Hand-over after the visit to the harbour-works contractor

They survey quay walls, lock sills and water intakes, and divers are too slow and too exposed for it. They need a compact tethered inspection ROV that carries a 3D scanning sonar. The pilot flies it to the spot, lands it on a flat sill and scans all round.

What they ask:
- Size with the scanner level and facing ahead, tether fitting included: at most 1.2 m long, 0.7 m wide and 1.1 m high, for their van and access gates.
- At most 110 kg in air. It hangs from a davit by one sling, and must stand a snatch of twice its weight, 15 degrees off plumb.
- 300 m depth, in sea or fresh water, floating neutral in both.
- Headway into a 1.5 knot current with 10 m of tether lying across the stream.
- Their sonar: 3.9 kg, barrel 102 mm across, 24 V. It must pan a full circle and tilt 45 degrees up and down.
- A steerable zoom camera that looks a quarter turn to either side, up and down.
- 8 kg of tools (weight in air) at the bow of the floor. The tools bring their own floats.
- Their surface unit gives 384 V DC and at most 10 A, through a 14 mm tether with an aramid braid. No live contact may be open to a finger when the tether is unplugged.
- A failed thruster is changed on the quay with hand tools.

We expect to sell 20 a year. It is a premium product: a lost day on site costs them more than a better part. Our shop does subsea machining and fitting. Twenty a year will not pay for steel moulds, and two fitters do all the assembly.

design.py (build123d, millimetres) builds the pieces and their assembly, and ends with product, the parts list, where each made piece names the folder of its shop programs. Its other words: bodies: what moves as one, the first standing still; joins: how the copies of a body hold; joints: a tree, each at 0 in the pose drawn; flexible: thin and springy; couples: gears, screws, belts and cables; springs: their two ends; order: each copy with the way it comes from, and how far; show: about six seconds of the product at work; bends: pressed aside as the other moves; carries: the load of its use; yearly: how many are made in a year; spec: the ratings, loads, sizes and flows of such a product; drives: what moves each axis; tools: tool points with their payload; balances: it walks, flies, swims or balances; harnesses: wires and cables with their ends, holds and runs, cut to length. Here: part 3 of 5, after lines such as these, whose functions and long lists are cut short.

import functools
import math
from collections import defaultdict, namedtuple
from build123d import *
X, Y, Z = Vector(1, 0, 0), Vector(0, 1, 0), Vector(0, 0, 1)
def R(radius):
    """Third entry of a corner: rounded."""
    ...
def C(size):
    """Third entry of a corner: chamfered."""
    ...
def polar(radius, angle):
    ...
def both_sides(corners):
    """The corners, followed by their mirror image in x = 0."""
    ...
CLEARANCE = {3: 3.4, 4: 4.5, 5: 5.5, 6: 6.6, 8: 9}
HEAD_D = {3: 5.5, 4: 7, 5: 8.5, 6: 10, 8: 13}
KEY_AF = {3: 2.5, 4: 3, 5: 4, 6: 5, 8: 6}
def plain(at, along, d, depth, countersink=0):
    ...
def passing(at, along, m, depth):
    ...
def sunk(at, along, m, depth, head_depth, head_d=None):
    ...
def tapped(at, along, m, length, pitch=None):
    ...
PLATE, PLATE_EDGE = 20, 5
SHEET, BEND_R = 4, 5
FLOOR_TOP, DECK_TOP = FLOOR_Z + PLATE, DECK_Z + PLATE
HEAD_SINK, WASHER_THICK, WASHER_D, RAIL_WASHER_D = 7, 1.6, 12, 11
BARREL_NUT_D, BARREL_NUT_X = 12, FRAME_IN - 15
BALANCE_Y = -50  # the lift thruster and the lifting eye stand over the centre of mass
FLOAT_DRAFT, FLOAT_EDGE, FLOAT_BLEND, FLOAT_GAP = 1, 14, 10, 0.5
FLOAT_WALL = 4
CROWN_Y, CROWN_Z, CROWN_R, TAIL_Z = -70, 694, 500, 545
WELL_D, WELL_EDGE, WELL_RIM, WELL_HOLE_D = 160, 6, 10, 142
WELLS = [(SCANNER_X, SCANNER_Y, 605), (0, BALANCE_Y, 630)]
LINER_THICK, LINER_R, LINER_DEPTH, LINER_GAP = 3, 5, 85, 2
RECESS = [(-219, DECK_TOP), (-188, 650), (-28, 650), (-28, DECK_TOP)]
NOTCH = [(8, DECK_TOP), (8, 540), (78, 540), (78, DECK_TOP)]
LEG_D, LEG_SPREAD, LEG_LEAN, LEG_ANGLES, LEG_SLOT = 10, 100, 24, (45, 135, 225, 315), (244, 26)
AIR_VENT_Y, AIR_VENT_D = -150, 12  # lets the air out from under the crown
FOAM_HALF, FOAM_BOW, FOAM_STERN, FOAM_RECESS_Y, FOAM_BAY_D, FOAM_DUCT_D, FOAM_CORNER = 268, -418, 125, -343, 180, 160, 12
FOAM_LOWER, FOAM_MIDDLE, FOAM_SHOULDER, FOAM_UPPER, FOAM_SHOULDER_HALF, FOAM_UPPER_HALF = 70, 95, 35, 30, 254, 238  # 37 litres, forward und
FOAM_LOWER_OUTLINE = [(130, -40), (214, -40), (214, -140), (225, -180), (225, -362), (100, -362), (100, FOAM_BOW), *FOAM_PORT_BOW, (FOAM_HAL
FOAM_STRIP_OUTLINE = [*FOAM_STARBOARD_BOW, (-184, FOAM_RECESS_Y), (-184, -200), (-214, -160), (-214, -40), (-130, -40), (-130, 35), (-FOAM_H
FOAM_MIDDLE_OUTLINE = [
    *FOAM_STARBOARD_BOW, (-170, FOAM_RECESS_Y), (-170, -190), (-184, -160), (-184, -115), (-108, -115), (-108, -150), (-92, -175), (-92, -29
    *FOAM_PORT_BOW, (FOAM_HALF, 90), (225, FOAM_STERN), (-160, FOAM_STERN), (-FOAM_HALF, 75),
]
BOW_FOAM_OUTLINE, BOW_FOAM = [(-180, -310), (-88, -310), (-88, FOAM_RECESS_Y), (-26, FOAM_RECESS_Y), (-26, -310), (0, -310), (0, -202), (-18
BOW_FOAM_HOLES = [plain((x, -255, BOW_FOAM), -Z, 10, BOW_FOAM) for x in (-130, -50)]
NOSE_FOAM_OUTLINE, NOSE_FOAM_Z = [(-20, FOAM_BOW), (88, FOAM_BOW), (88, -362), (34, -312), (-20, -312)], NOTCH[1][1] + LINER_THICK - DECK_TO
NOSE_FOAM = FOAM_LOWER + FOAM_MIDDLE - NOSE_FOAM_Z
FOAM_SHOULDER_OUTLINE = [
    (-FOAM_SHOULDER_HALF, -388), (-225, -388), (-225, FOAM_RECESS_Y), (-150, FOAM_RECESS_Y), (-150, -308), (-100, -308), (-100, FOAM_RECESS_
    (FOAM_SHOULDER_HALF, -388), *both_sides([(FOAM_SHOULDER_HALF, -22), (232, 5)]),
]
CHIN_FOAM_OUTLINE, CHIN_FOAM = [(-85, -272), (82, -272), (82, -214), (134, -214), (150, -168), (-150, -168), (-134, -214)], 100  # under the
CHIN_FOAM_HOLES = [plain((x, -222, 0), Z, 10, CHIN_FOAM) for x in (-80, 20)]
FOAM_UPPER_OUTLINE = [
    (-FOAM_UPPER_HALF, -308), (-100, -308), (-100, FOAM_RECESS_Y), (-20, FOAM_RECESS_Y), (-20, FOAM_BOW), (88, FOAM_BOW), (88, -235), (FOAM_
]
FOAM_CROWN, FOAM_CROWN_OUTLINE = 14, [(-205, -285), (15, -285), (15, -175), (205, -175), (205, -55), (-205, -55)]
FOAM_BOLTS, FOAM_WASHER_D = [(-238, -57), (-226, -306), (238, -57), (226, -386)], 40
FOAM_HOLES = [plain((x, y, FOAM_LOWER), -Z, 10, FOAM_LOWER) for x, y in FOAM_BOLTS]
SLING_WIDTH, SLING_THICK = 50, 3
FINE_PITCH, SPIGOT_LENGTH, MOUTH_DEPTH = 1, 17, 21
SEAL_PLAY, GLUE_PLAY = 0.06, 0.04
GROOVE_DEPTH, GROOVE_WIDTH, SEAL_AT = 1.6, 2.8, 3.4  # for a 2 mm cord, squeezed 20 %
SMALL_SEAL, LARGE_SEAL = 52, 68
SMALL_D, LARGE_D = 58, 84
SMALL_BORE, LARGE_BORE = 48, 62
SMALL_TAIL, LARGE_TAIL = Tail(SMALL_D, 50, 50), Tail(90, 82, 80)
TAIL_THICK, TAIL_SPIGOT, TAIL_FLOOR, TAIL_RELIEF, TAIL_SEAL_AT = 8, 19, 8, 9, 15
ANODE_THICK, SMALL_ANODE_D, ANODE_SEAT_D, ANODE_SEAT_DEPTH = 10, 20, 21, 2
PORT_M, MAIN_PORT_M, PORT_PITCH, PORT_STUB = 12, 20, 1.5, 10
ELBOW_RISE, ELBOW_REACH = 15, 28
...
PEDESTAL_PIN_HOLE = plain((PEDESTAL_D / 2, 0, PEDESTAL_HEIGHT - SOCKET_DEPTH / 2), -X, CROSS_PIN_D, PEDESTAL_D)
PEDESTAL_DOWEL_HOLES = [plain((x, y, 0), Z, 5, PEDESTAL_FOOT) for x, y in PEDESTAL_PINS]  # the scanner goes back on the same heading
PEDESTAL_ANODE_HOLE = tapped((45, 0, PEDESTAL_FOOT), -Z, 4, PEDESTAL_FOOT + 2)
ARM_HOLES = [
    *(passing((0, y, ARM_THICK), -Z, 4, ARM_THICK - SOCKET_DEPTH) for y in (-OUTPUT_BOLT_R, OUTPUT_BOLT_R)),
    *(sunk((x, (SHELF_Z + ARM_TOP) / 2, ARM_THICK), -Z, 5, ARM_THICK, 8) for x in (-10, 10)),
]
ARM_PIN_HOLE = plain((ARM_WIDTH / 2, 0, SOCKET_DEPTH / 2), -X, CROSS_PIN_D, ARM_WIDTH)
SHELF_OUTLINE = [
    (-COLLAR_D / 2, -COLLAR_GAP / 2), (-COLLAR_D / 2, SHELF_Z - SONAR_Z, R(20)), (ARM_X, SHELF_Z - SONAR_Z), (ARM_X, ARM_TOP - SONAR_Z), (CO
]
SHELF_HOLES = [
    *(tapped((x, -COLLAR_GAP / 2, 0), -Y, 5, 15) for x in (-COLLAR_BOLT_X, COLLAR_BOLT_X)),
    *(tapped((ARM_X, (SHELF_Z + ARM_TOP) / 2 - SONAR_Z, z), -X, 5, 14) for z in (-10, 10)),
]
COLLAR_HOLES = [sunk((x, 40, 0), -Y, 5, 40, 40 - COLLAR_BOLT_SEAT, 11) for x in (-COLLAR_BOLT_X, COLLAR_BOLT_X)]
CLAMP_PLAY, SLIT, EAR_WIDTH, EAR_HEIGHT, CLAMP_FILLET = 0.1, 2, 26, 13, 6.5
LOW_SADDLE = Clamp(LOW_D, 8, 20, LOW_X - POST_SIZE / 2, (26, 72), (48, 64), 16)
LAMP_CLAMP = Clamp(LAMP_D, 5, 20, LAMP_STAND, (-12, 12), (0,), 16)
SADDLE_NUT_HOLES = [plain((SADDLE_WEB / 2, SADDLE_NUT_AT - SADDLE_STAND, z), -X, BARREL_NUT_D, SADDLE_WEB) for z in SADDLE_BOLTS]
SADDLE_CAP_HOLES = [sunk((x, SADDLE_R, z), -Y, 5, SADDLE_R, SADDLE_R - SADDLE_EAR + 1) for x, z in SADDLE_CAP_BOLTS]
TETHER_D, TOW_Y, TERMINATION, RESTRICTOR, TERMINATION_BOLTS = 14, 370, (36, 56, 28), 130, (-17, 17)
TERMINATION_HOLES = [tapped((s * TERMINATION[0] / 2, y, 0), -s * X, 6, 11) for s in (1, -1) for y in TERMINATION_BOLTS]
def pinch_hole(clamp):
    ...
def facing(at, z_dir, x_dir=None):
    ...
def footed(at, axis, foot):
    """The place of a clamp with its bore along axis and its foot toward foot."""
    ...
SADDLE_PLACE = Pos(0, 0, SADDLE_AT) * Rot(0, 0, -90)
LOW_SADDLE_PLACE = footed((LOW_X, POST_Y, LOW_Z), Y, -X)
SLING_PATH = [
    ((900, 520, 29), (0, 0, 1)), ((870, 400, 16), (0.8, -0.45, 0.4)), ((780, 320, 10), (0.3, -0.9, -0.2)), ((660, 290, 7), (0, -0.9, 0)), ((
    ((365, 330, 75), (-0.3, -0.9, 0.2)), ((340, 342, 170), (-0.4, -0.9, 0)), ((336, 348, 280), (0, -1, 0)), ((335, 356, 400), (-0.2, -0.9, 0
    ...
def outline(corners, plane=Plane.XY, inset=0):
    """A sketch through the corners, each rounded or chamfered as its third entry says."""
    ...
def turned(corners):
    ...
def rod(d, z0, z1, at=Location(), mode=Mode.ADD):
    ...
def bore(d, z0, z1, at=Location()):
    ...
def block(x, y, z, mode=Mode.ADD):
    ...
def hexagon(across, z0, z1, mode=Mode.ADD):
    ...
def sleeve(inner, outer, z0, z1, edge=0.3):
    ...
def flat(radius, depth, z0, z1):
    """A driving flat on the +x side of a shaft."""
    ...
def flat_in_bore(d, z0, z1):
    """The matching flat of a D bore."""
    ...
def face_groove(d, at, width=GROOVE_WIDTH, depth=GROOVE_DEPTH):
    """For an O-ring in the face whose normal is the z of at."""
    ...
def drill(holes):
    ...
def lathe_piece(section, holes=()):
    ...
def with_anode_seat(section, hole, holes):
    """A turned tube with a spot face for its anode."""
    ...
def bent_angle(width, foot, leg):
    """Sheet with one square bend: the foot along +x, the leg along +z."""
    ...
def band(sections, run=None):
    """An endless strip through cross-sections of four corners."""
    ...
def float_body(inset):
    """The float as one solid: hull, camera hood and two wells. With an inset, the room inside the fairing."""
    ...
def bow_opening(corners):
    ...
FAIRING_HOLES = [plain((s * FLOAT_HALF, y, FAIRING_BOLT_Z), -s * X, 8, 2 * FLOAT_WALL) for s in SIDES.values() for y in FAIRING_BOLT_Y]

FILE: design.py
def make_fairing():
    with BuildPart() as fairing:
        add(float_body(0))
        add(float_body(FLOAT_WALL), mode=Mode.SUBTRACT)
        split(bisect_by=Plane.XY.offset(DECK_TOP + FLOAT_GAP))
        for corners in (RECESS, NOTCH):
            extrude(bow_opening(corners), PLATE, both=True, mode=Mode.SUBTRACT)
        for x, y, floor in WELLS:
            bore(WELL_HOLE_D, floor - 2 * FLOAT_WALL, floor + FLOAT_WALL, Pos(x, y))
        bore(AIR_VENT_D, CROWN_Z - 2 * PLATE, CROWN_Z, Pos(0, AIR_VENT_Y))
        drill(FAIRING_HOLES)
    return fairing.part


def liner_line(corners):
    """The inner face of a liner, with its feet on y = 0."""
    a, b, c, d = (Vector(x, z - DECK_TOP - LINER_GAP) for x, z in corners)
    return [a + (b - a) * (a.Y / (a.Y - b.Y)), b, c, Vector(d.X, 0)]

def liner(corners):
    with BuildPart() as piece:
        with BuildLine() as path:
            FilletPolyline(*liner_line(corners), radius=LINER_R)
        start, heading = liner_line(corners)[0], (liner_line(corners)[1] - liner_line(corners)[0]).normalized()
        with BuildSketch(Plane(start, x_dir=Z.cross(heading), z_dir=-heading)):
            Rectangle(LINER_THICK, LINER_DEPTH, align=Align.MIN)
        sweep(path=path.wire())
    return piece.part


def make_recess_liner():
    return liner(RECESS)


def make_notch_liner():
    return liner(NOTCH)


def foam_block(corners, thick, holes=()):
    with BuildPart() as foam:
        extrude(outline([(x, y, R(FOAM_CORNER)) for x, y in corners]), thick)
        if holes:
            drill(holes)
    return foam.part


def make_lower_foam():
    return foam_block(FOAM_LOWER_OUTLINE, FOAM_LOWER, FOAM_HOLES[2:])


def make_foam_strip():
    return foam_block(FOAM_STRIP_OUTLINE, FOAM_LOWER, FOAM_HOLES[:2])


def make_bow_foam():
    return foam_block(BOW_FOAM_OUTLINE, BOW_FOAM, BOW_FOAM_HOLES)


def make_chin_foam():
    return foam_block(CHIN_FOAM_OUTLINE, CHIN_FOAM, CHIN_FOAM_HOLES)


def make_nose_foam():
    return foam_block(NOSE_FOAM_OUTLINE, NOSE_FOAM)


def is_corner(vertex, edges):
    ways = [edge.tangent_at(t) for edge in edges for t in (0, 1) if (edge.position_at(t) - Vector(vertex)).length < 0.01]
    return ways[0].cross(ways[1]).length > 0.01


def foam_layer(corners, thick, lift_bay=FOAM_BAY_D, slot=None):
    """With bays for the scanner and the lift thruster, and ways down to the bolts."""
    with BuildPart() as foam:
        with BuildSketch() as plan:
            add(outline(corners))
            for well, d in zip(WELLS, (FOAM_BAY_D, lift_bay)):
                with Locations(well[:2]):
                    Circle(d / 2, mode=Mode.SUBTRACT)
            if slot:
                with Locations(*(Pos(0, BALANCE_Y) * Rot(0, 0, angle) for angle in LEG_ANGLES[:2])):
                    SlotOverall(*slot, mode=Mode.SUBTRACT)
            fillet([v for v in plan.vertices() if is_corner(v, plan.edges())], FOAM_CORNER)
            with Locations(*FOAM_BOLTS):
                Circle(FOAM_WASHER_D / 2 + 2, mode=Mode.SUBTRACT)
        extrude(amount=thick)
    return foam.part


def make_middle_foam():
    return foam_layer(FOAM_MIDDLE_OUTLINE, FOAM_MIDDLE, FOAM_DUCT_D, LEG_SLOT)


def make_shoulder_foam():
    return foam_layer(FOAM_SHOULDER_OUTLINE, FOAM_SHOULDER)


def make_upper_foam():
    return foam_layer(FOAM_UPPER_OUTLINE, FOAM_UPPER)


def make_crown_foam():
    return foam_layer(FOAM_CROWN_OUTLINE, FOAM_CROWN)


# ---------------------------------------------------------------- Thruster


def make_duct():
    return lathe_piece(DUCT_SECTION, DUCT_HOLES)


def make_strut_ring():
    with BuildPart() as ring:
        for angle in STRUT_ANGLES:
            with BuildSketch(Plane((0, 0, STRUT_Z), x_dir=Z, z_dir=polar(1, angle)).offset(SMALL_D / 4)):
                Ellipse(STRUT_CHORD / 2, STRUT_THICK / 2)
            extrude(amount=DUCT_THROAT / 2)
        rod(DUCT_THROAT - 0.1, TUBE_Z, SPIDER_END, mode=Mode.INTERSECT)
        rod(SPIDER_D, TUBE_Z, SPIDER_END)
        bore(SMALL_D + BOND_PLAY, TUBE_Z, SPIDER_END)
        chamfer([e for e in ring.edges().filter_by(GeomType.CIRCLE) if e.radius < SMALL_D / 2 + 1], 0.5)
        drill(STRUT_HOLES)
    return ring.part


@functools.cache
def make_right_propeller():
    with BuildPart() as blade:
        for radius, chord, thick in PROP_SECTIONS:
            with BuildSketch(Plane((radius, 0, PROP_Z), x_dir=(0, 2 * math.pi * radius, PROP_PITCH), z_dir=X)):
                with BuildLine():
                    for s in (1, -1):
                        ThreePointArc((s * chord / 2, s * PROP_EDGE / 2), (0, s * thick / 2), (-s * chord / 2, s * PROP_EDGE / 2))
                        Line((-s * chord / 2, s * PROP_EDGE / 2), (-s * chord / 2, -s * PROP_EDGE / 2))
                make_face()
        loft()
        rod(PROP_D, 0, TUBE_Z, Rot(0, 0, 180), Mode.INTERSECT)
    with BuildPart() as propeller:
        turned([(0, HUB_NOSE), (HUB_D / 2 - 6, HUB_NOSE, R(4)), (HUB_D / 2, 8, R(40)), (HUB_D / 2, HUB_END), (0, HUB_END)])
        with PolarLocations(0, PROP_BLADES, start_angle=60):
            add(blade.part)
        bore(HUB_BORE, HUB_NOSE, HUB_END)
        bore(OUTER_MAGNET[0] + 2, HUB_FLOOR, HUB_END)
        bore(OUTER_MAGNET[1] + BOND_PLAY, MAGNET_Z, HUB_END)
        chamfer([e for e in propeller.edges().filter_by(GeomType.CIRCLE) if abs(e.radius - HUB_BORE / 2) < 0.01], 0.3)
    return propeller.part


def make_left_propeller():
    with BuildPart() as propeller:
        add(make_right_propeller())
        mirror(about=Plane.XZ, mode=Mode.REPLACE)
    return propeller.part


def make_hub_sleeve():
    return lathe_piece(SLEEVE_SECTION)


def make_propeller_bush():
    width, depth = WATER_GROOVE
    with BuildPart() as bush:
        turned(BUSH_SECTION)
        with BuildSketch():
            for angle in (0, 90):
                Rectangle(2 * BUSH_FLANGE_D, width, rotation=angle)
        extrude(amount=depth, mode=Mode.SUBTRACT)
        with BuildSketch(), Locations(*WATER_WAYS):
            Circle(WATER_WAY_D / 2)
        extrude(amount=BUSH_LENGTH, mode=Mode.SUBTRACT)
    return bush.part


def make_steady_bush():
    return lathe_piece(STEADY_SECTION)


def make_thrust_disc():
    return lathe_piece(DISC_SECTION)


def make_barrier_cup():
    return lathe_piece(BARRIER_SECTION, BARRIER_HOLES)


def make_motor_tube():
    return with_anode_seat(MOTOR_TUBE_SECTION, TUBE_ANODE_HOLE, GEAR_PEG_HOLES + tail_screw_holes(SMALL_TAIL, TUBE_END))


def make_rotor_shaft():
    with BuildPart() as shaft:
        turned(ROTOR_SHAFT_SECTION)
        flat(PINION_BORE / 2, FLAT_DEPTH, PINION_Z, PINION_END)
    return shaft.part


def make_bearing_shield():
    return lathe_piece(SHIELD_SECTION, SHIELD_HOLES)


def make_lock_ring():
    return lathe_piece(LOCK_SECTION, LOCK_HOLES)


def make_small_tail_cap():
    return lathe_piece(SMALL_TAIL_SECTION, tail_cap_holes(SMALL_TAIL))


def make_large_tail_cap():
    return lathe_piece(LARGE_TAIL_SECTION, [*tail_cap_holes(LARGE_TAIL), LOW_ANODE_HOLE])


# ---------------------------------------------------------------- Pods


def make_pod_tube():
    return lathe_piece(POD_TUBE_SECTION, POD_TUBE_HOLES)


def make_connector_cap():
    return lathe_piece(FLAT_CAP_SECTION, CONTROL_CAP_HOLES)


def make_power_cap():
    return lathe_piece(FLAT_CAP_SECTION, POWER_CAP_HOLES)


def make_flat_cap():
    return lathe_piece(FLAT_CAP_SECTION, POD_CAP_HOLES)


def make_domed_cap():
    return lathe_piece(DOME_CAP_SECTION, [*POD_CAP_HOLES, *CONVERTER_HOLES, CAP_EARTH_HOLE])


EARTH_HOLE = tapped((EARTH_AT, 0, SHEET), -Z, 4, SHEET + 2)
MODULE_HOLES = [tapped((MODULE_AT + x, y, SHEET), -Z, 4, SHEET + 2) for x, y in MODULE_BOLTS]
PROBE_HOLE = tapped((PROBE_AT, 0, 0), Z, 6, SHEET + 2)
TRAY_RUNNER_HOLES = [plain((RUNNER_AT, y, SHEET), -Z, CLEARANCE[4], SHEET, countersink=9.4) for y in RUNNER_BOLTS]
BRAKE_HOLES = [tapped((MODULE_AT, y, SHEET), -Z, 4, SHEET + 2) for y in BRAKE_BOLTS]
BOND_HOLE = MODULE_HOLES[3]  # free in the power pod
TRAY_HOLES = [EARTH_HOLE, PROBE_HOLE, *MODULE_HOLES, *BRAKE_HOLES, *TRAY_RUNNER_HOLES]
STANDOFF_HOLES = [plain((BOARD_AT + x, y, SHEET), -Z, 4.2, SHEET) for x, y in BOARD_BOLTS]


def tray_blank():
    neck, half = TRAY_NECK / 2, TRAY_WIDTH / 2
    edge = [(22, neck, R(3)), (22, half, R(3)), (TRAY_LENGTH, half, R(3))]
    with BuildPart() as tray:
        bent_angle(TRAY_NECK, [(x, -y, r) for x, y, r in edge] + edge[::-1], [(neck, TRAY_LEG, R(5)), (-neck, TRAY_LEG, R(5))])
        drill([passing((SHEET, y, z), -X, 5, SHEET) for y, z in TRAY_BOLTS])
    return tray.part


def make_tray():
    with BuildPart() as tray:
        add(tray_blank())
        drill(TRAY_HOLES + STANDOFF_HOLES)
    return tray.part


def make_tray_runner():
    half = RUNNER_THICK / 2
    with BuildPart() as runner:
        rod(POD_BORE - 2 * RUNNER_GAP, -half, half)
        block((-TRAY_WIDTH / 2, TRAY_WIDTH / 2), (-POD_BORE / 2, TRAY_Y), (-half, half), Mode.INTERSECT)
        bore(RUNNER_DRAIN_D, -half, half, Pos(0, -POD_BORE / 2))
        drill(RUNNER_HOLES)
    return runner.part


def make_control_board():
    with BuildPart() as board:
        with BuildSketch():
            Rectangle(*BOARD_SIZE)
            with Locations(*BOARD_BOLTS):
                Circle(1.6, mode=Mode.SUBTRACT)
        extrude(amount=BOARD_THICK)
    return board.part


def make_power_board():
    with BuildPart() as board:
        add(make_control_board())
        for side in (1, -1):
            bore(BUS_HOLE_D, 0, BOARD_THICK, Pos(*BUS_PADS_AT) * Pos(0, side * BUS_PITCH / 2))
    return board.part


# ---------------------------------------------------------------- Lamps and fixed cameras


def make_lamp_body():
    with BuildPart() as body:
        turned(LAMP_SECTION)
        flat(LAMP_D / 2, LAMP_D / 2 - LAMP_FLAT, 2 * LAMP_PORT_AT - LAMP_LENGTH, LAMP_LENGTH)
        drill([LAMP_PORT, LAMP_ANODE_HOLE, *LED_HOLES])
    return body.part


def make_lamp_cap():
    with BuildPart() as cap:
        with BuildSketch(Plane.XY.offset(-LAMP_CAP_FLOOR)) as plan:
            Circle(LAMP_CAP_D / 2)
            with PolarLocations((LAMP_CAP_D + LAMP_FLUTE_D) / 2 - LAMP_FLUTE_DEPTH, LAMP_CAP_FLUTES):
                Circle(LAMP_FLUTE_D / 2, mode=Mode.SUBTRACT)
            fillet(plan.vertices(), 8)
        extrude(amount=LAMP_CAP_LENGTH)
        fillet(cap.edges().group_by(Axis.Z)[0], 3)
        bore(LAMP_HEAD_D + CAP_PLAY, 0, LAMP_CAP_LENGTH)
        chamfer(cap.faces().sort_by(Axis.Z)[-1].inner_wires()[0].edges(), 1)
        drill([CAP_VENT])
    return cap.part


def make_window():
    return lathe_piece(WINDOW_SECTION)


def make_window_ring():
    return lathe_piece(RING_SECTION, RING_HOLES)


def make_navigation_camera_body():
    return lathe_piece(NAV_SECTION, NAV_HOLES)


def make_low_camera_body():
    return lathe_piece(LOW_SECTION, LOW_HOLES + tail_screw_holes(LARGE_TAIL, LOW_LENGTH))


def make_bezel():
    return lathe_piece(BEZEL_SECTION, BEZEL_HOLES)


# ---------------------------------------------------------------- Pan and tilt camera


LENS_PORT = facing((0, -LENS_FLAT, LENS_Z), Y, X)


def make_camera_head():
    with BuildPart() as head:
        turned(HEAD_SECTION)
        split(bisect_by=Plane(LENS_PORT))
        bore(PORT_GLASS_D, 0, PORT_GLASS_THICK, LENS_PORT)
        chamfer(head.faces().sort_by(Axis.Y)[0].inner_wires()[0].edges(), 0.6)
        bore(LENS_D, 0, LENS_FLAT / 2, LENS_PORT)
        block((-TRUNNION_D, TRUNNION_D), (-TRUNNION_D, FLAT_DEPTH - TRUNNION_D / 2), (-LID_TIP, HEAD_TIP), Mode.SUBTRACT)
        drill(HEAD_HOLES)
    return head.part


def make_camera_head_lid():
    return lathe_piece(LID_SECTION)


def make_port_window():
    return lathe_piece(PORT_GLASS_SECTION)


def make_port_retainer():
    with BuildPart() as retainer:
        with BuildSketch():
            RectangleRounded(*RETAINER, 5)
            Circle(RETAINER_APERTURE / 2, mode=Mode.SUBTRACT)
        extrude(amount=RETAINER_THICK)
        drill(RETAINER_HOLES)
    return retainer.part


def heel_plan():
    with BuildSketch() as plan:
        with Locations((0, CHEEK_TAIL)):
            Rectangle(CHEEK_WIDTH, CHEEK_THICK, align=(Align.CENTER, Align.MAX))
        Circle(HEEL_BORE / 2, mode=Mode.SUBTRACT)
    return plan.face()


def make_cheek():
    with BuildPart() as cheek:
        with BuildSketch() as plan:
            Circle(CHEEK_D / 2)
            Rectangle(CHEEK_WIDTH, CHEEK_TAIL, align=(Align.CENTER, Align.MIN))
            fillet([v for v in plan.vertices() if 1 < v.Y < CHEEK_TAIL - 1], CLAMP_FILLET)
        extrude(amount=CHEEK_THICK)
        bore(TRUNNION_PASS, 0, CHEEK_THICK)
        bore(TRUNNION_SEAL[1], 0, TRUNNION_SEAL[2])
        bore(TRUNNION_SEAT_D, TRUNNION_BEARING_AT, CHEEK_THICK)
        faces = cheek.faces().sort_by(Axis.Z)
        chamfer([face.inner_wires()[0].edge() for face in (faces[0], faces[-1])], 0.3)
        extrude(heel_plan(), -HEEL)
        face_groove(DOME_SEAL_D, Pos(0, 0, CHEEK_THICK))
        drill(CHEEK_FACE_HOLES)
        drill(CHEEK_END_HOLES)
    return cheek.part


def make_cheek_dome():
    return lathe_piece(DOME_SECTION, DOME_HOLES)


def make_fork_hub():
    with BuildPart() as hub:
        turned(FORK_SECTION)
        for hole in FORK_CROSS_HOLES:
            drill([hole])
        for hole in FORK_FACE_HOLES:
            face_groove(WAY_SEAL_D, facing(hole.at, -Z), *WAY_GROOVE)
        drill(FORK_FACE_HOLES + FORK_BOLT_HOLES + FORK_DOWEL_HOLES)
    return hub.part


def make_seal_sleeve():
    return lathe_piece(TRACK_SECTION)


def make_roll_shaft():
    with BuildPart() as shaft:
        turned(ROLL_SECTION)
        flat(TRUNNION_D / 2, FLAT_DEPTH, BARREL_AT + BARREL_WALL, FORK_END)
    return shaft.part


def make_bearing_spacer():
    return lathe_piece(SPACER_SECTION)

def make_camera_barrel():
    return with_anode_seat(BARREL_SECTION, BARREL_ANODE_HOLE, BARREL_HOLES)


# ---------------------------------------------------------------- Scanner


def make_cross_housing():
    half = CROSS_SIZE / 2
    with BuildPart() as housing:
        turned(CROSS_SECTION)
        block((-half, half), (-half, half), (CROSS_STBD, CROSS_PORT), Mode.INTERSECT)
        face_groove(NECK_SEAL_D, facing((0, -half, 0), -Y))
        drill([NECK_HOLE, *NECK_BOLT_HOLES, CROSS_DOWEL_HOLE, CROSS_PORT_HOLE, FILL_HOLE, CROSS_ANODE_HOLE])
    return housing.part


def make_pan_barrel():
    return lathe_piece(PAN_BARREL_SECTION, [*ROOF_HOLES, ROOF_DOWEL_HOLE, *LEAD_MOUNT_HOLES.values()])


def make_drive_nose():
    return lathe_piece(NOSE_SECTION, NOSE_HOLES + NOSE_SPANNER_HOLES)


def make_output_shaft():
    with BuildPart() as shaft:
        turned(OUTPUT_SECTION)
        flat(TANG_D / 2, FLAT_DEPTH, TANG_Z + 1, TANG_Z + TANG_LENGTH)
        drill([*OUTPUT_HOLES, OUTPUT_PIN_HOLE])
    return shaft.part


def make_compensator_can():
    return lathe_piece(COMPENSATOR_SECTION, FLOOD_HOLES)


def make_compensator_piston():
    return lathe_piece(PISTON_SECTION)


def make_pedestal():
    with BuildPart() as pedestal:
        turned(PEDESTAL_SECTION)
        split(bisect_by=Plane.YZ.offset(-PEDESTAL_FLAT))  # passes the navigation camera
        drill([*PEDESTAL_FOOT_HOLES, *PEDESTAL_WEB_HOLES, *PEDESTAL_DOWEL_HOLES, PEDESTAL_PIN_HOLE, PEDESTAL_ANODE_HOLE])
    return pedestal.part


def make_tilt_arm():
    half = ARM_WIDTH / 2
    with BuildPart() as arm:
        extrude(outline([(-half, -half - 4, R(18)), (half, -half - 4, R(18)), (half, ARM_TOP, R(6)), (-half, ARM_TOP, R(6))]), ARM_THICK)
        fillet(arm.edges().group_by(Axis.Z)[-1], ARM_EDGE)
        bore(OUTPUT_SEAL[0], 0, SOCKET_DEPTH)
        chamfer(arm.faces().sort_by(Axis.Z)[0].inner_wires()[0].edges(), 0.3)
        drill([*ARM_HOLES, ARM_PIN_HOLE])
    return arm.part


def make_sonar_cradle():
    with BuildPart() as cradle:
        extrude(outline(SHELF_OUTLINE), COLLAR_WIDTH / 2, both=True)
        bore(SONAR_D, -COLLAR_WIDTH, COLLAR_WIDTH)
        drill(SHELF_HOLES)
    return cradle.part


def make_sonar_strap():
    with BuildPart() as strap:
        rod(COLLAR_D, -COLLAR_WIDTH / 2, COLLAR_WIDTH / 2)
        bore(SONAR_D, -COLLAR_WIDTH, COLLAR_WIDTH)
        split(bisect_by=Plane((0, COLLAR_GAP / 2, 0), z_dir=Y))
        drill(COLLAR_HOLES)
    return strap.part


# ---------------------------------------------------------------- Bought parts


def make_ring(inner, outer, thick, edge=0.3):
    """Washers, seals, magnet rings and the like, standing on z = 0."""
    with BuildPart() as ring:
        sleeve(inner, outer, 0, thick, min(edge, thick / 4))
    return ring.part


def make_bearing_ring(number, inner):
    d, outside, width = BEARINGS[number]
    race = round(d + 0.32 * (outside - d), 1)
    return make_ring(d, race, width) if inner else make_ring(race + 0.5, outside, width)


def make_o_ring(d, cord):
    with BuildPart() as ring:
        Torus((d + cord) / 2, cord / 2)
    return ring.part


def make_screw(head, m, length):
    tip = [(0, -length), (m / 2, -length, C(0.1 * m))]
    button = {5: 9.5, 6: 10.5}.get(m, 1.9 * m) / 2
    tops = {
        "cap": lambda: [(m / 2, 0), (HEAD_D[m] / 2, 0), (HEAD_D[m] / 2, m, C(0.1 * m)), (0, m)],
        "button": lambda: [(m / 2, 0), (button, 0), (button, 0.1 * m), (0.6 * m, 0.55 * m, R(0.5 * m)), (0, 0.55 * m)],
        "countersunk": lambda: [(m / 2, -0.62 * m), (1.12 * m, 0), (0, 0)],
        "set": lambda: [(m / 2, 0), (0, 0)],
    }
    corners = tip + tops[head]()
    with BuildPart() as screw:
        turned(corners)
        hexagon(KEY_AF[m] if head == "cap" else 0.55 * m, corners[-1][1] - 0.4 * m, corners[-1][1], Mode.SUBTRACT)
    return screw.part


def make_washer_screw(head, length, washer_d):
    """An M6 screw with its captive washer."""
    with BuildPart() as screw:
        add(make_screw(head, 6, length))
        rod(washer_d, -WASHER_THICK, 0)
    return screw.part


def make_circlip():
    with BuildPart() as clip:
        sleeve(CIRCLIP_ROOT, 14.8, 0, 1, 0.1)
        block((0, CIRCLIP_ROOT), (-1, 1), (0, 1), Mode.SUBTRACT)
    return clip.part


def make_dowel(d, length):
    r = (d + SEAT_PRESS) / 2  # m6
    return lathe_piece([(0, 0), (r, 0, C(d / 10)), (r, length, C(d / 10)), (0, length)])


def make_wave_spring():
    """Three waves, which reach 0.2 into the faces that they press on."""
    swing = (WAVE_FITTED - WAVE_THICK) / 2 + 0.2
    corners = [(WAVE_SPRING[1] / 2, 1), (WAVE_SPRING[0] / 2, 1), (WAVE_SPRING[0] / 2, -1), (WAVE_SPRING[1] / 2, -1)]
    with BuildPart() as spring:
        band([[Vector(*polar(r, a), (WAVE_FITTED + side * WAVE_THICK) / 2 + polar(swing, 3 * a)[0]) for r, side in corners] for a in range(0, 360, 15)])
    return spring.part


def make_insert():
    r = INSERT_D / 2 + 0.04
    return lathe_piece([(4, 2 - PLATE), (r, 2 - PLATE, C(0.5)), (r, 0), (11, 0), (11, 2, C(0.5)), (4, 2)])


def make_cable_clip(d):
    """A P-clip: its screw along z, its cable along x."""
    loop = facing((0, -CLIP_REACH, d / 2 + CLIP_STRIP), X)
    with BuildPart() as clip:
        rod(d + 2 * CLIP_STRIP, -CLIP_WIDTH / 2, CLIP_WIDTH / 2, loop)
        block((-CLIP_WIDTH / 2, CLIP_WIDTH / 2), (-CLIP_REACH, 5), (0, 2 * CLIP_STRIP))
        bore(d, -CLIP_WIDTH, CLIP_WIDTH, loop)
        bore(CLEARANCE[4], 0, 2 * CLIP_STRIP)
    return clip.part


def make_tie_mount():
    length, width, height = TIE_MOUNT
    with BuildPart() as mount:
        extrude(outline(both_sides([(width / 2, 0), (width / 2, height, R(1.5))]), Plane.YZ), length / 2, both=True)
        block((-2.5, 2.5), (-width, width), (height - 3, height - 1.5), Mode.SUBTRACT)
        drill([sunk((0, 0, height), -Z, 4, height, height - TIE_MOUNT_FLOOR)])
    return mount.part


def make_lock_nut(m):
    across, body, collar_d, height = {4: (7, 3.2, 6.4, 5), 6: (10, 5.2, 9.2, 7), 8: (13, 6.8, 11.8, 9.2)}[m]
    with BuildPart() as nut:
        hexagon(across, 0, body)
        rod(collar_d, body, height)
        bore(m, 0, height)
    return nut.part


def make_hex_screw(length):
    with BuildPart() as screw:
        turned([(0, -length), (4, -length, C(0.6)), (4, 0), (0, 0)])
        hexagon(13, 0, 5.3)
    return screw.part


def make_barrel_nut():
    with BuildPart() as nut:
        turned([(0, -PLATE / 2), (BARREL_NUT_D / 2 - 0.05, -PLATE / 2, C(0.5)), (BARREL_NUT_D / 2 - 0.05, PLATE / 2, C(0.5)), (0, PLATE / 2)])
        bore(6, -BARREL_NUT_D, BARREL_NUT_D, Rot(0, 90, 0))
        block((-BARREL_NUT_D, BARREL_NUT_D), (-0.6, 0.6), (PLATE / 2 - 1.5, PLATE / 2), Mode.SUBTRACT)
    return nut.part


def make_bonded_nut():
    with BuildPart() as nut:
        rod(20, 0, 1.2)
        hexagon(10, 1.2, 7)
        bore(6, 0, 7)
    return nut.part


def port_stub(m, across):
    rod(m, -PORT_STUB, 0)
    hexagon(across, 0, 6)


def female_contacts(kind, way):
    # The other half is drawn without its pins
    return [plain((*polar(0.3 * kind.d, 360 * k / (kind.contacts + 1)), SOCKET_THREAD[1]), way, CONTACT_D, CONTACT_DEPTH) for k in range(kind.contacts)]


def make_socket(kind):
    with BuildPart() as socket:
        port_stub(kind.m, kind.across)
        rod(kind.d, 6, SOCKET_THREAD[1])
        if not kind.inlet:
            drill(female_contacts(kind, -Z))
    return socket.part


def make_plug(kind):
    r, grip, (mouth_z, face) = kind.d / 2, kind.sleeve / 2, SOCKET_THREAD
    with BuildPart() as plug:
        turned([(r, mouth_z), (grip, mouth_z, C(0.8)), (grip, 40, R(2)), (r - 1, 41), (r - 2.5, kind.end), (0, kind.end), (0, face), (r, face)])
        if kind.inlet:
            drill(female_contacts(kind, Z))
    return plug.part


def make_angled_plug(kind):
    r, grip, (mouth_z, face) = kind.d / 2, kind.sleeve / 2, SOCKET_THREAD
    with BuildPart() as plug:
        turned([(r, mouth_z), (grip, mouth_z, C(0.8)), (grip, face + 5, R(2)), (r, face + 5), (r, ANGLED_RISE + 10, R(3)), (0, ANGLED_RISE + 10), (0, face), (r, face)])
        rod(12, 0, ELBOW_REACH, facing((0, 0, ANGLED_RISE), X))
    return plug.part


def make_blanking_plug():
    with BuildPart() as plug:
        port_stub(PORT_M, 19)
    return plug.part


def make_elbow():
    with BuildPart() as elbow:
        port_stub(PORT_M, 19)
        turned([(0, 6), (9, 6), (9, ELBOW_RISE + 11, R(3)), (0, ELBOW_RISE + 11)])
        rod(14, 0, ELBOW_REACH, facing((0, 0, ELBOW_RISE), X))
    return elbow.part


def make_termination():
    root = TERMINATION[1] / 2
    with BuildPart() as termination:
        Box(*TERMINATION)
        chamfer(termination.edges().filter_by(Axis.Y), 4)
        revolve(outline([(0, root), (13, root), (TETHER_D / 2 + 1.5, root + RESTRICTOR), (0, root + RESTRICTOR)]), Axis.Y)
        drill(TERMINATION_HOLES)
    return termination.part


def make_leak_probe():
    with BuildPart() as probe:
        rod(6, -SHEET - 2, PROBE_REACH - 4)
        hexagon(10, 0, 4)
        for x in (-1.5, 1.5):
            rod(1.2, 0, PROBE_REACH, Pos(x, 0))
    return probe.part


def make_depth_sensor():
    with BuildPart() as sensor:
        port_stub(MAIN_PORT_M, 27)
        rod(22, 6, 18)
        bore(6, 12, 18)
    return sensor.part


def make_gearbox_case():
    with BuildPart() as case:
        sleeve(GEAR_SHAFT_D + 0.1, GEAR_D - GLUE_PLAY, GEAR_Z, GEAR_END, 0.5)
        sleeve(GEAR_SHAFT_D + 0.1, CUP_BORE - 3, CUP_FLANGE_Z, GEAR_Z + 1)
        bore(CARRIER_D + 0.4, CARRIER_Z - 0.2, PINION_END - 0.8)
        bore(WALL_HOLE, PINION_Z, GEAR_END)
        drill([plain(hole.at, -Z, hole.d + 0.1, 6) for hole in GEAR_PEG_HOLES])
    return case.part


def make_gearbox_output():
    with BuildPart() as shaft:
        rod(GEAR_SHAFT_D - GLUE_PLAY, MAGNET_Z, CARRIER_Z)
        rod(CARRIER_D, CARRIER_Z, PINION_END - 1)
        bore(PINION_D + 0.2, PINION_Z - 0.5, PINION_END)
        flat(GEAR_SHAFT_D / 2, FLAT_DEPTH, MAGNET_Z, MAGNET_Z + MAGNET_LENGTH)
    return shaft.part


def make_d_hub(inner, outer, z0, z1):
    """A pinion, magnet hub or gear output with a D bore."""
    with BuildPart() as hub:
        sleeve(inner, outer, z0, z1)
        flat_in_bore(inner, z0 + 1, z1 - 1)
    return hub.part


def make_motor_driver():
    with BuildPart() as driver:
        rod(DRIVER_D, 0, DRIVER_THICK)
        block((-5, 5), (SHIELD_WAY_R - 5, DRIVER_D), (0, DRIVER_THICK), Mode.SUBTRACT)
        drill([sunk((x, 0, DRIVER_THICK), -Z, 3, DRIVER_THICK, 6) for x in (-SHIELD_BOLT_R, SHIELD_BOLT_R)])
    return driver.part


def make_module():
    """The flanged case of the bus converter and of the multiplexer."""
    length, width, height = MODULE_SIZE
    with BuildPart() as module:
        block((-length / 2, length / 2), (-width / 2, width / 2), (0, MODULE_BASE))
        block((-length / 2, length / 2), (10 - width / 2, width / 2 - 10), (MODULE_BASE, height))
        drill([passing((x, y, MODULE_BASE), -Z, 4, MODULE_BASE) for x, y in MODULE_BOLTS])
    return module.part


def make_brake_resistor():
    width, length, height = BRAKE_SIZE
    with BuildPart() as resistor:
        block((-width / 2, width / 2), (-length / 2, length / 2), (0, BRAKE_BASE))
        block((-width / 2, width / 2), (10 - length / 2, length / 2 - 10), (BRAKE_BASE, height))
        drill([passing((0, y, BRAKE_BASE), -Z, 4, BRAKE_BASE) for y in BRAKE_BOLTS])
    return resistor.part


def make_led_module():
    with BuildPart() as module:
        turned([(0, -LED_THICK - 4), (8, -LED_THICK - 4, R(3)), (8, -LED_THICK), (LED_D / 2, -LED_THICK), (LED_D / 2, 0), (0, 0)])
        drill([passing((0, y, -LED_THICK), Z, 3, LED_THICK) for y in (-LED_BOLT_R, LED_BOLT_R)])
    return module.part


def make_camera_module():
    nose, r = WINDOW_SEAT + 1 - CAMERA_WALL_END, (CAMERA_MODULE_D - GLUE_PLAY) / 2
    return lathe_piece([(0, nose + 2), (6, nose + 3), (11, nose), (r, nose, C(0.5)), (r, 0), (r + 3, 0), (r + 3, nose + CAMERA_MODULE_LENGTH), (0, nose + CAMERA_MODULE_LENGTH)])


def make_zoom_block():
    half = ZOOM_SIZE / 2
    with BuildPart() as camera:
        block((-half, half), (-ZOOM_FRONT, ZOOM_BACK), (LENS_Z - half, LENS_Z + half))
        rod(LENS_D - GLUE_PLAY, ZOOM_FRONT, LENS_FLAT - PORT_GLASS_THICK - 1, facing((0, 0, LENS_Z), -Y))
    return camera.part


def make_servo_case():
    with BuildPart() as case:
        sleeve(SERVO_HUB_D + 0.2, SERVO_D, 0, SERVO_THICK)
        drill([sunk((x, 0, SERVO_THICK), -Z, 3, SERVO_THICK, 5) for x in (-SERVO_BOLT_R, SERVO_BOLT_R)])
    return case.part


def make_actuator_case():
    with BuildPart() as case:
        rod(ACTUATOR_FLANGE_D, 0, ACTUATOR_FLANGE)
        rod(ACTUATOR_D, 0, ACTUATOR_LENGTH)
        bore(ACTUATOR_HUB_D + 0.2, 0, OUTPUT_COLLAR + TANG_LENGTH + 2.1)
        drill([passing((x, y, ACTUATOR_FLANGE), -Z, 3, ACTUATOR_FLANGE) for x, y in ACTUATOR_BOLTS])
    return case.part


def make_sonar():
    with BuildPart() as sonar:
        with BuildSketch(Plane.YZ):
            with BuildLine():
                Polyline((SONAR_SHOULDER, -SONAR_HALF_HEIGHT), (SONAR_BACK, -SONAR_HALF_HEIGHT), (SONAR_BACK, SONAR_HALF_HEIGHT), (SONAR_SHOULDER, SONAR_HALF_HEIGHT))
                ThreePointArc((SONAR_SHOULDER, SONAR_HALF_HEIGHT), (SONAR_NOSE, 0), (SONAR_SHOULDER, -SONAR_HALF_HEIGHT))
            make_face()
        extrude(amount=SONAR_HALF_WIDTH, both=True)
        fillet([e for e in sonar.edges().filter_by(Axis.X) if e.center().Y < SONAR_BACK - 1], 22)
        fillet([e for e in sonar.edges() if abs(e.center().X) > 1 and e.center().Y < SONAR_BACK - 1], 15)
        extrude(outline(SONAR_WINDOW, Plane.YZ), SONAR_WINDOW_WIDTH / 2, both=True, mode=Mode.SUBTRACT)
        revolve(outline(SONAR_NECK), Axis.Y)
        revolve(outline([(SONAR_D / 2 - 0.8, SONAR_SEAM_Y), (SONAR_D / 2 + 1, SONAR_SEAM_Y - 1.8), (SONAR_D / 2 + 1, SONAR_SEAM_Y + 1.8)]), Axis.Y, mode=Mode.SUBTRACT)
        with Locations(*(Rot(0, 360 * (k + 0.5) / count, 0) * Pos(0, y, r) for r, y, count in SONAR_SCREWS for k in range(count))):
            Cylinder(3.5, 5, mode=Mode.SUBTRACT)
            with Locations((0, 0, -2)):
                Cylinder(2.75, 3.4)
            Cylinder(1.3, 4, mode=Mode.SUBTRACT)
        bore(PORT_M, 0, PORT_STUB + 2, facing((0, SONAR_TAIL, 0), -Y))
    return sonar.part


ALTIMETER_PORT = facing((0, 2 - ALTIMETER_D / 2, ALTIMETER_PORT_Z), -Y, X)
ALTIMETER_TURN = Rot(0, 0, -25)
ALTIMETER_HOLES = [
    *(tapped((x, y, 0), Z, 6, 10) for x, y in ALTIMETER_BOLTS),
    tapped((ALTIMETER_TURN * ALTIMETER_PORT).position, -Plane(ALTIMETER_TURN * ALTIMETER_PORT).z_dir, PORT_M, PORT_STUB + 3, PORT_PITCH),
]


def make_altimeter():
    r, seam = ALTIMETER_D / 2, ALTIMETER_HEIGHT - 16
    with BuildPart() as altimeter:
        turned([(0, 0), (r, 0, R(3)), (r, seam - 1), (r - 1, seam), (r, seam + 1), (r, ALTIMETER_HEIGHT, R(4)), (0, ALTIMETER_HEIGHT)])
        bore(26, 0, 5, ALTIMETER_TURN * ALTIMETER_PORT)
        drill(ALTIMETER_HOLES)
    return altimeter.part


def make_diaphragm():
    """From its rim down the can's bore, round the fold, and back up over the piston."""
    piston, can, rim, wall = PISTON_D / 2, SMALL_BORE / 2, LARGE_SEAL / 2 - 1.6, DIAPHRAGM_WALL
    fold = (can - piston) / 2 - 0.1
    wet_side = [(0, 0), (piston, 0, R(3)), *((r, FOLD_Z - fold, R(fold)) for r in (piston, can)), (can, SPIGOT_LENGTH), (rim, SPIGOT_LENGTH)]
    oil_side = [(0, wall), (piston + wall, wall, R(3 + wall)), *((r, FOLD_Z - fold + wall, R(fold - wall)) for r in (piston + wall, can - wall)), *((r, MOUTH_DEPTH + 0.6) for r in (can - wall, rim))]
    return lathe_piece(wet_side + oil_side[::-1])


def make_compensator_spring():
    with BuildPart() as spring:
        rod(SPRING_D, 0, SPRING_FITTED)
        bore(SPRING_D - 2 * SPRING_WIRE, 0, SPRING_FITTED)
    return spring.part


def make_sling():
    middle = [Vector(at) for at, _ in SLING_PATH]
    run = [0]
    for a, b in zip(middle, middle[1:] + middle[:1]):
        run.append(run[-1] + (b - a).length)
    sections = []
    for k, (_, across) in enumerate(SLING_PATH):
        heading = ((middle[(k + 1) % len(middle)] - middle[k]).normalized() + (middle[k] - middle[k - 1]).normalized()).normalized()
        normal = heading.cross(Vector(across)).normalized()
        sections.append([middle[k] + normal.cross(heading) * u * SLING_WIDTH / 2 + normal * v * SLING_THICK / 2 for u, v in ((1, 1), (-1, 1), (-1, -1), (1, -1))])
    with BuildPart() as sling:
        band(sections, run)
    return sling.part


# ---------------------------------------------------------------- Putting it together
# Screws go into metal with medium thread locker; wet threads in aluminium get jointing compound. Fits, threads, countersinks and the seats of earth and anodes are masked for anodising.

HERE, FLIP = Location(), Rot(180, 0, 0)
PLACES, BODIES = defaultdict(list), defaultdict(list, frame=[])
JOINS, JOINTS, COUPLES, DRIVES, HARNESSES = [], [], [], [], []
LOOM_CLIPS, TIE_MOUNTS = {}, {}
OUTLETS = {}  # where each wet lead leaves its plug or penetrator


def up(z):
    return Pos(0, 0, z)


def far_side(hole, grip):
    return plain(hole.at + hole.along * grip, -hole.along, hole.d, grip)


class Bench:
    """A group that is built aside. Places and ways are given in the group's own frame."""

    def __init__(self, name, place=HERE):
        self.name, self.place, self.steps = name, place, []

    def point(self, at, frame=HERE):
        return [round(v, 3) for v in (self.place * frame * Pos(at)).position]

    def way(self, along, frame=HERE):
        turn = self.place * frame
        return [round(v, 6) for v in (turn * Pos(along)).position - turn.position]

    def copy(self, piece, at=HERE, body=None):
        PLACES[piece].append(self.place * at)
        name = f"{piece}-{len(PLACES[piece])}"
        if body:
            BODIES[body].append(name)
        return name

    def step(self, names, way=None, travel=40, **words):
        self.steps.append({"put": names, **({} if way is None else {"from": self.way(way), "travel": travel}), **words})
        return names

    def put(self, piece, at=HERE, way=None, travel=40, body=None, **joins):
        (name,) = self.step([self.copy(piece, at, body)], way, travel)
        JOINS.extend([name, other, kind] for kind, other in joins.items())
        return name

    def mount(self, group, way=None, travel=40, **words):
        self.steps.append({"group": group.name, "steps": group.steps})
        self.step([f"@{group.name}"], way, travel, **words)

    def screws(self, piece, holes, frame=HERE, lift=0, body=None, travel=55):
        """A screw or washer at each hole, seated lift above its face or counterbore."""
        by_way = defaultdict(list)
        for hole in holes:
            seat = frame * facing(hole.at + hole.along * (hole.head_depth - lift), -hole.along)
            by_way[tuple(round(v, 6) for v in Plane(seat).z_dir)].append(self.copy(piece, seat, body))
        return [name for way, names in by_way.items() for name in self.step(names, Vector(way), travel)]

    def bolts(self, piece, holes, frame=HERE, washer=None):
        """Screws on washers: their own captive ones, or the one named."""
        if washer:
            self.screws(washer, holes, frame)
        return self.screws(piece, holes, frame, lift=WASHER_THICK)

    def through_bolts(self, holes):
        """Through the deck and a foot of sheet on its far side."""
        self.bolts("Cap screw M6x30", holes, washer="Wide washer M6")
        self.nuts(holes, PLATE + SHEET)

    def nuts(self, holes, grip):
        seats = [far_side(hole, grip) for hole in holes]
        self.screws("Washer M6", seats, travel=20)
        self.screws("Lock nut M6", seats, lift=WASHER_THICK, travel=20)

    def anode(self, hole, frame=HERE, body=None):
        self.screws("Small anode", [hole], frame, body=body, travel=20)
        self.screws("Cap screw M4x16", [hole], frame, ANODE_THICK, body, 20)

    def earth_screw(self, hole, frame=HERE):
        self.screws("Lock washer M4", [hole], frame, travel=150)
        return self.screws("Earth screw", [hole], frame, lift=EARTH_WASHER, travel=150)[0]

    def bearing(self, number, at, way, travel, inner, outer, seat=None, shaft=None):
        rings = self.step([self.copy(f"Bearing {number} inner ring", at, inner), self.copy(f"Bearing {number} outer ring", at, outer)], way, travel)
        JOINS.extend([ring, other, "press"] for ring, other in zip(rings, (shaft, seat)) if other)
        return rings

    def pinch(self, clamp, frame, name, held):
        JOINS.append([name, held, "clamp"])
        self.screws("Cap screw M5x25", [pinch_hole(clamp)], frame, travel=30)

    def tie_mount(self, at, screw, body=None):
        """A screwed saddle for a cable tie, with the lead along the x of at."""
        name = self.put("Tie mount", at, Plane(at).z_dir, 5, body)
        self.put(screw, at * up(TIE_MOUNT_FLOOR), Plane(at).z_dir, 20, body)
        return name, self.place * at

    def outlet(self, name, copy, frame, at, out, **words):
        OUTLETS[name] = {"on": copy, "by": "mould", "at": self.point(at, frame), "out": self.way(out, frame), **words}

    def connector(self, name, at, kind=None):
        """A bulkhead socket along the z of at; its plug follows with the lead."""
        kind = kind or connector_of(name)
        socket = self.put(kind.socket, at, Plane(at).z_dir)
        plug = self.put(kind.plug, at, Plane(at).z_dir, 20)
        self.outlet(name, socket, at, (0, 0, kind.end), Z, drawn=plug)
        return socket

    def end(self, copy, by, at, out, frame=HERE, row=None, **words):
        return {"on": copy, "by": by, "at": self.point(at, frame), "out": self.way(out, frame), **({} if row is None else {"row": self.way(row, frame)}), **words}

    def hinge(self, name, on, moves, axis, **words):
        JOINTS.append({"name": name, "type": "hinge", "on": on, "moves": moves, "at": self.point((0, 0, 0)), "axis": self.way(axis), **words})


def sealed_plug(owner, label, piece, seal, at, flange_z=0, body=None):
    """A screwed cap with its O-ring, as a group."""
    group = Bench(f"{owner.name} {label}", owner.place * at)
    group.cap = group.put(piece, body=body)
    group.put(f"O-ring {seal - 4}x2", up(flange_z + SEAL_AT), Z, body=body)
    return group

def close_tail(owner, piece, kind, frame, length, socket=True):
    """The wired cap goes straight in, and three screws hold it."""
    tail = owner.tail = Bench(f"{owner.name} tail", owner.place * frame * up(length) * FLIP)
    tail.put(piece)
    tail.put(f"O-ring {kind.seal - 4}x2", up(TAIL_SEAL_AT), Z)
    if socket:
        tail.socket = tail.connector(owner.name, up(-TAIL_THICK) * FLIP)
    owner.mount(tail, Plane(frame).z_dir)
    owner.screws("Countersunk screw M3x8", tail_screw_holes(kind, length), frame, lift=-0.24, travel=20)
    return tail


def thruster(name, place, hand, lead_turn=0):
    unit, propeller, rotor = Bench(f"{name} thruster", place), f"{name} propeller", f"{name} rotor"
    tube = unit.tube = unit.put("Motor tube")
    unit.stator = unit.put("Motor stator", up(STATOR_Z), Z, 140, glue=tube)
    for hole in GEAR_PEG_HOLES:
        unit.put("Dowel 3x10", Pos(hole.at) * up(-hole.depth / 2), -Z, 70, press=tube)
    front_ring, _ = unit.bearing("608", up(GEAR_END + WAVE_FITTED), -Z, 70, rotor, None)
    spindle = Bench(f"{name} spindle", place)
    shaft = spindle.put("Rotor shaft", body=rotor, press=front_ring)
    magnets = spindle.put("Motor rotor", up(STATOR_Z + 5), Z, 80, rotor, glue=shaft)
    _, rear_ring = spindle.bearing("608", up(REAR_SHOULDER), Z, 20, rotor, None, shaft=shaft)
    spindle.put("Bearing shield", HERE, Z, glue=rear_ring)
    unit.mount(spindle, Z, 170)  # a pilot on its nose leads it into the front bearing; the press bears on the shaft's end and that inner ring
    unit.lock_ring = unit.put("Lock ring", up(SHIELD_END), Z, 70)
    unit.driver = unit.put("Motor driver", up(SHIELD_END), Z, 70)
    unit.wired_after = unit.screws("Cap screw M3x12", SHIELD_HOLES[:2], lift=DRIVER_THICK - 6, travel=70)[-1]
    unit.put("Wave spring", up(GEAR_END), -Z, 70)
    _, output, pinion = unit.step([unit.copy("Gearbox case"), unit.copy("Gearbox output", body=propeller), unit.copy("Sun pinion", body=rotor)], -Z, 70)
    JOINS.append([pinion, shaft, "glue"])  # medium retaining compound, as on the inner magnet ring and the rear bearing: a puller takes them off
    unit.put("Inner magnet ring", HERE, -Z, body=propeller, glue=output)
    unit.put("Strut ring", HERE, -Z, 80, glue=tube)
    unit.mount(sealed_plug(unit, "barrier", "Barrier cup", SMALL_SEAL, HERE, TUBE_Z), -Z, 70)
    hub = Bench(f"{name} hub", place)
    blades = hub.put(f"{hand} propeller", body=propeller)
    liner = hub.put("Hub sleeve", HERE, -Z, body=propeller, glue=blades)  # bonded on a mandrel, true to the magnet ring
    hub.put("Propeller bush", up(PIN_TIP + END_PLAY), -Z, body=propeller, press=liner)
    hub.put("Propeller bush", up(CUP_Z - END_PLAY) * FLIP, Z, 70, propeller, press=liner)
    hub.put("Outer magnet ring", up(MAGNET_Z), Z, body=propeller, glue=blades)  # one body with the inner ring, which drags it round through the barrier's wall
    hub.put("Steady bush", HERE, Z, body=propeller, glue=blades)
    unit.mount(hub, -Z, 70)
    unit.screws("Thrust disc", BARRIER_HOLES)
    unit.screws("Propeller screw", BARRIER_HOLES, lift=THRUST_DISC)
    unit.put("Duct", HERE, -Z, 120)
    unit.screws("Duct screw", DUCT_HOLES, lift=-1.02)
    unit.anode(TUBE_ANODE_HOLE)
    tail = close_tail(unit, "Small tail cap", SMALL_TAIL, HERE, TUBE_END, socket=False)
    tail.socket = tail.put("Elbow penetrator", up(-TAIL_THICK) * FLIP * Rot(0, 0, lead_turn), -Z)
    unit.outlet(unit.name, tail.socket, up(TUBE_END + TAIL_THICK) * Rot(0, 0, lead_turn), (ELBOW_REACH, 0, ELBOW_RISE), X)
    unit.hinge(propeller, "frame", propeller, Z)
    unit.hinge(rotor, "frame", rotor, Z)
    COUPLES.append({"follows": rotor, "drive": propeller, "ratio": GEAR_RATIO, "between": [pinion, output], "unit": True})
    DRIVES.append({"joint": propeller, "by": [unit.stator, magnets], "rated": 2.0, "peak": 2.7, "speed": 2800 * 6, "brake": False})  # the coupling slips at the peak
    return unit


def saddle(unit):
    group = Bench(f"{unit.name} saddle", unit.place * SADDLE_PLACE)
    group.put("Thruster saddle", clamp=unit.tube)
    group.step([group.copy("Barrel nut", facing((0, hole.at.Y, hole.at.Z), X, Y)) for hole in SADDLE_NUT_HOLES], X)
    return group


def cap_saddle(bench, unit):
    place = bench.place.inverse() * unit.place * SADDLE_PLACE
    bench.put("Saddle cap", place, Plane(place).y_dir, clamp=unit.tube)
    bench.screws("Cap screw M5x30", SADDLE_CAP_HOLES, place, travel=40)


TRAY_PLACE = facing((0, TRAY_Y, POD_RECESS_Z), Y, Z)
MODULE_PLACE = TRAY_PLACE * Pos(MODULE_AT, 0, SHEET)
BOARD_PLACE = TRAY_PLACE * Pos(BOARD_AT, 0, STANDOFF)
LID_PLACE = up(POD_LENGTH) * FLIP
CONVERTER_PLACE = up(CONVERTER_Z) * Rot(0, 0, 90)


def pod(name, at, near_cap, far_cap, board, ports, vents):
    unit, power = Bench(name, facing(at, X, Y)), board == "Power board"
    unit.tube = unit.put("Pod tube")
    chassis, lid = Bench(f"{name} chassis", unit.place), Bench(f"{name} lid", unit.place * LID_PLACE)
    for group, cap in ((chassis, near_cap), (lid, far_cap)):
        group.put(cap)
        for seal_z in POD_SEALS_AT:
            group.put("O-ring 153x3", up(seal_z), Z)
    for px, py in vents:
        chassis.put("Vent plug", Pos(px, py, -POD_FLANGE) * FLIP, -Z)
    unit.sockets = {}
    for port, angle in ports.items():
        px, py = polar(POD_PORT_R, angle)
        unit.sockets[port] = chassis.connector(f"{name}: {port}", Pos(px, py, -POD_FLANGE) * FLIP, connector_of(port)), (px, py)
    middle = up(-POD_FLANGE) * FLIP
    unit.middle = chassis.connector("tether", middle, TETHER) if power else chassis.put("Depth sensor", middle, -Z)
    chassis.screws("Anode", [POD_ANODE_HOLE])
    chassis.screws("Cap screw M5x16", [POD_ANODE_HOLE], lift=ANODE_THICK)
    tray = chassis.put("Tray", TRAY_PLACE, Z)
    chassis.screws("Button screw M5x12", TRAY_CAP_HOLES, lift=SHEET)
    standoffs = chassis.step([chassis.copy("Standoff", TRAY_PLACE * Pos(BOARD_AT + bx, by)) for bx, by in BOARD_BOLTS], -Y, 15)
    JOINS.extend([standoff, tray, "press"] for standoff in standoffs)
    chassis.put("Tray runner", up(POD_RECESS_Z + RUNNER_AT), -Y)
    chassis.screws("Countersunk screw M4x12", TRAY_RUNNER_HOLES, TRAY_PLACE, lift=-0.22)
    (unit.probe,) = chassis.screws("Leak probe", [PROBE_HOLE], TRAY_PLACE)
    if power:
        unit.earth, unit.bond, unit.cap_earth = chassis.earth_screw(EARTH_HOLE, TRAY_PLACE), chassis.earth_screw(BOND_HOLE, TRAY_PLACE), lid.earth_screw(CAP_EARTH_HOLE)
        unit.brake = chassis.put("Brake resistor", MODULE_PLACE, Y)
        chassis.screws("Cap screw M4x12", BRAKE_HOLES, TRAY_PLACE, lift=BRAKE_BASE)
        unit.module_place, unit.module = LID_PLACE * CONVERTER_PLACE, lid.put("Bus converter", CONVERTER_PLACE, Z)
        lid.screws("Cap screw M4x12", CONVERTER_HOLES, lift=MODULE_BASE)
    else:
        unit.module_place, unit.module = MODULE_PLACE, chassis.put("Multiplexer", MODULE_PLACE, Y)
        chassis.screws("Cap screw M4x12", MODULE_HOLES, TRAY_PLACE, lift=MODULE_BASE)
    unit.board = chassis.put(board, BOARD_PLACE, Y)
    unit.wired_after = chassis.screws("Cap screw M3x8", [passing((bx, by, BOARD_THICK), -Z, 3, BOARD_THICK) for bx, by in BOARD_BOLTS], BOARD_PLACE)[-1]
    unit.mount(chassis, -Z, 260)
    unit.mount(lid, Z)
    unit.screws("Countersunk screw M4x12", POD_TUBE_HOLES, lift=-0.22)
    return unit


def glaze(unit, at, piece="Window", d=WINDOW_D, seal_at=WINDOW_SEAL_AT, body=None):
    pane = Bench(f"{unit.name} window", unit.place * at)
    pane.put(piece, body=body)
    pane.put(f"O-ring {d - 4}x2", up(seal_at), Z, body=body)
    unit.mount(pane, -Plane(at).z_dir)


def lamp(name, at, foot, socket_way):
    unit = Bench(name, facing(Vector(at) - Y * LAMP_CLAMP_AT, Y, socket_way))
    body = unit.put("Lamp body")
    place = unit.place.inverse() * footed(at, -Y * foot.X, foot)
    unit.pinch(LAMP_CLAMP, place, unit.put("Lamp clamp", place, Z, 70), body)
    unit.led = unit.put("LED module", up(LAMP_FLOOR), -Z)
    unit.screws("Cap screw M3x8", LED_HOLES, lift=LED_THICK)
    unit.socket = unit.connector(name, facing(LAMP_PORT.at, X, Z))
    unit.anode(LAMP_ANODE_HOLE)
    glaze(unit, up(RING_THICK))
    unit.put("Window ring", HERE, -Z)
    unit.put("O-ring 51x2", up(CAP_GRIP_AT), -Z)
    unit.put("Lamp cap", HERE, -Z, body=f"{name} cap")
    JOINTS.append({"name": f"{name} cap", "type": "slide", "on": "frame", "moves": f"{name} cap", "at": unit.point((0, 0, 0)), "axis": unit.way(-Z), "range": [0, 45], "loose": True})
    return unit


def navigation_camera():
    unit = Bench("navigation camera", facing((NAV_X, NAV_Y, NAV_Z), Y, X))
    unit.body = unit.put("Navigation camera body")
    unit.module_place = up(CAMERA_WALL_END)
    unit.module = unit.put("Camera module", unit.module_place, Z, 160, glue=unit.body)
    glaze(unit, up(RING_THICK))
    unit.put("Window ring", HERE, -Z)
    close_tail(unit, "Navigation tail cap", SMALL_TAIL, HERE, NAV_LENGTH)
    return unit


def low_camera():
    unit = Bench("low camera", facing((LOW_X, LOW_Y, LOW_Z), Y, X))
    body = unit.put("Low camera body")
    place = unit.place.inverse() * LOW_SADDLE_PLACE
    unit.pinch(LOW_SADDLE, place, unit.put("Low camera saddle", place, Z, 100), body)
    unit.module_place = up(CAMERA_WALL_END - RING_THICK)
    unit.module = unit.put("Camera module", unit.module_place, Z, 130, glue=body)
    glaze(unit, HERE)
    unit.put("Bezel", HERE, -Z)
    unit.screws("Cap screw M4x12", BEZEL_HOLES)
    close_tail(unit, "Large tail cap", LARGE_TAIL, HERE, LOW_LENGTH).anode(LOW_ANODE_HOLE)
    return unit


def servo(bench, at, way, travel, case_body, hub_body, shaft, keyed):
    case, hub = bench.step([bench.copy("Servo case", at, case_body), bench.copy("Servo output", keyed, hub_body)], way, travel)
    JOINS.append([hub, shaft, "glue"])
    bench.screws("Cap screw M3x12", [passing((x, 0, SERVO_THICK - 5), -Z, 3, 7) for x in (-SERVO_BOLT_R, SERVO_BOLT_R)], at, body=case_body, travel=travel)
    return case, hub


FORK_PLACE = facing((0, CHEEK_TAIL, 0), Y, X)
BARREL_PLACE = FORK_PLACE * up(BARREL_AT)
CHEEK_PLACES = {"upper": up(CHEEK_Z), "lower": Rot(0, 180, 0) * up(CHEEK_Z)}
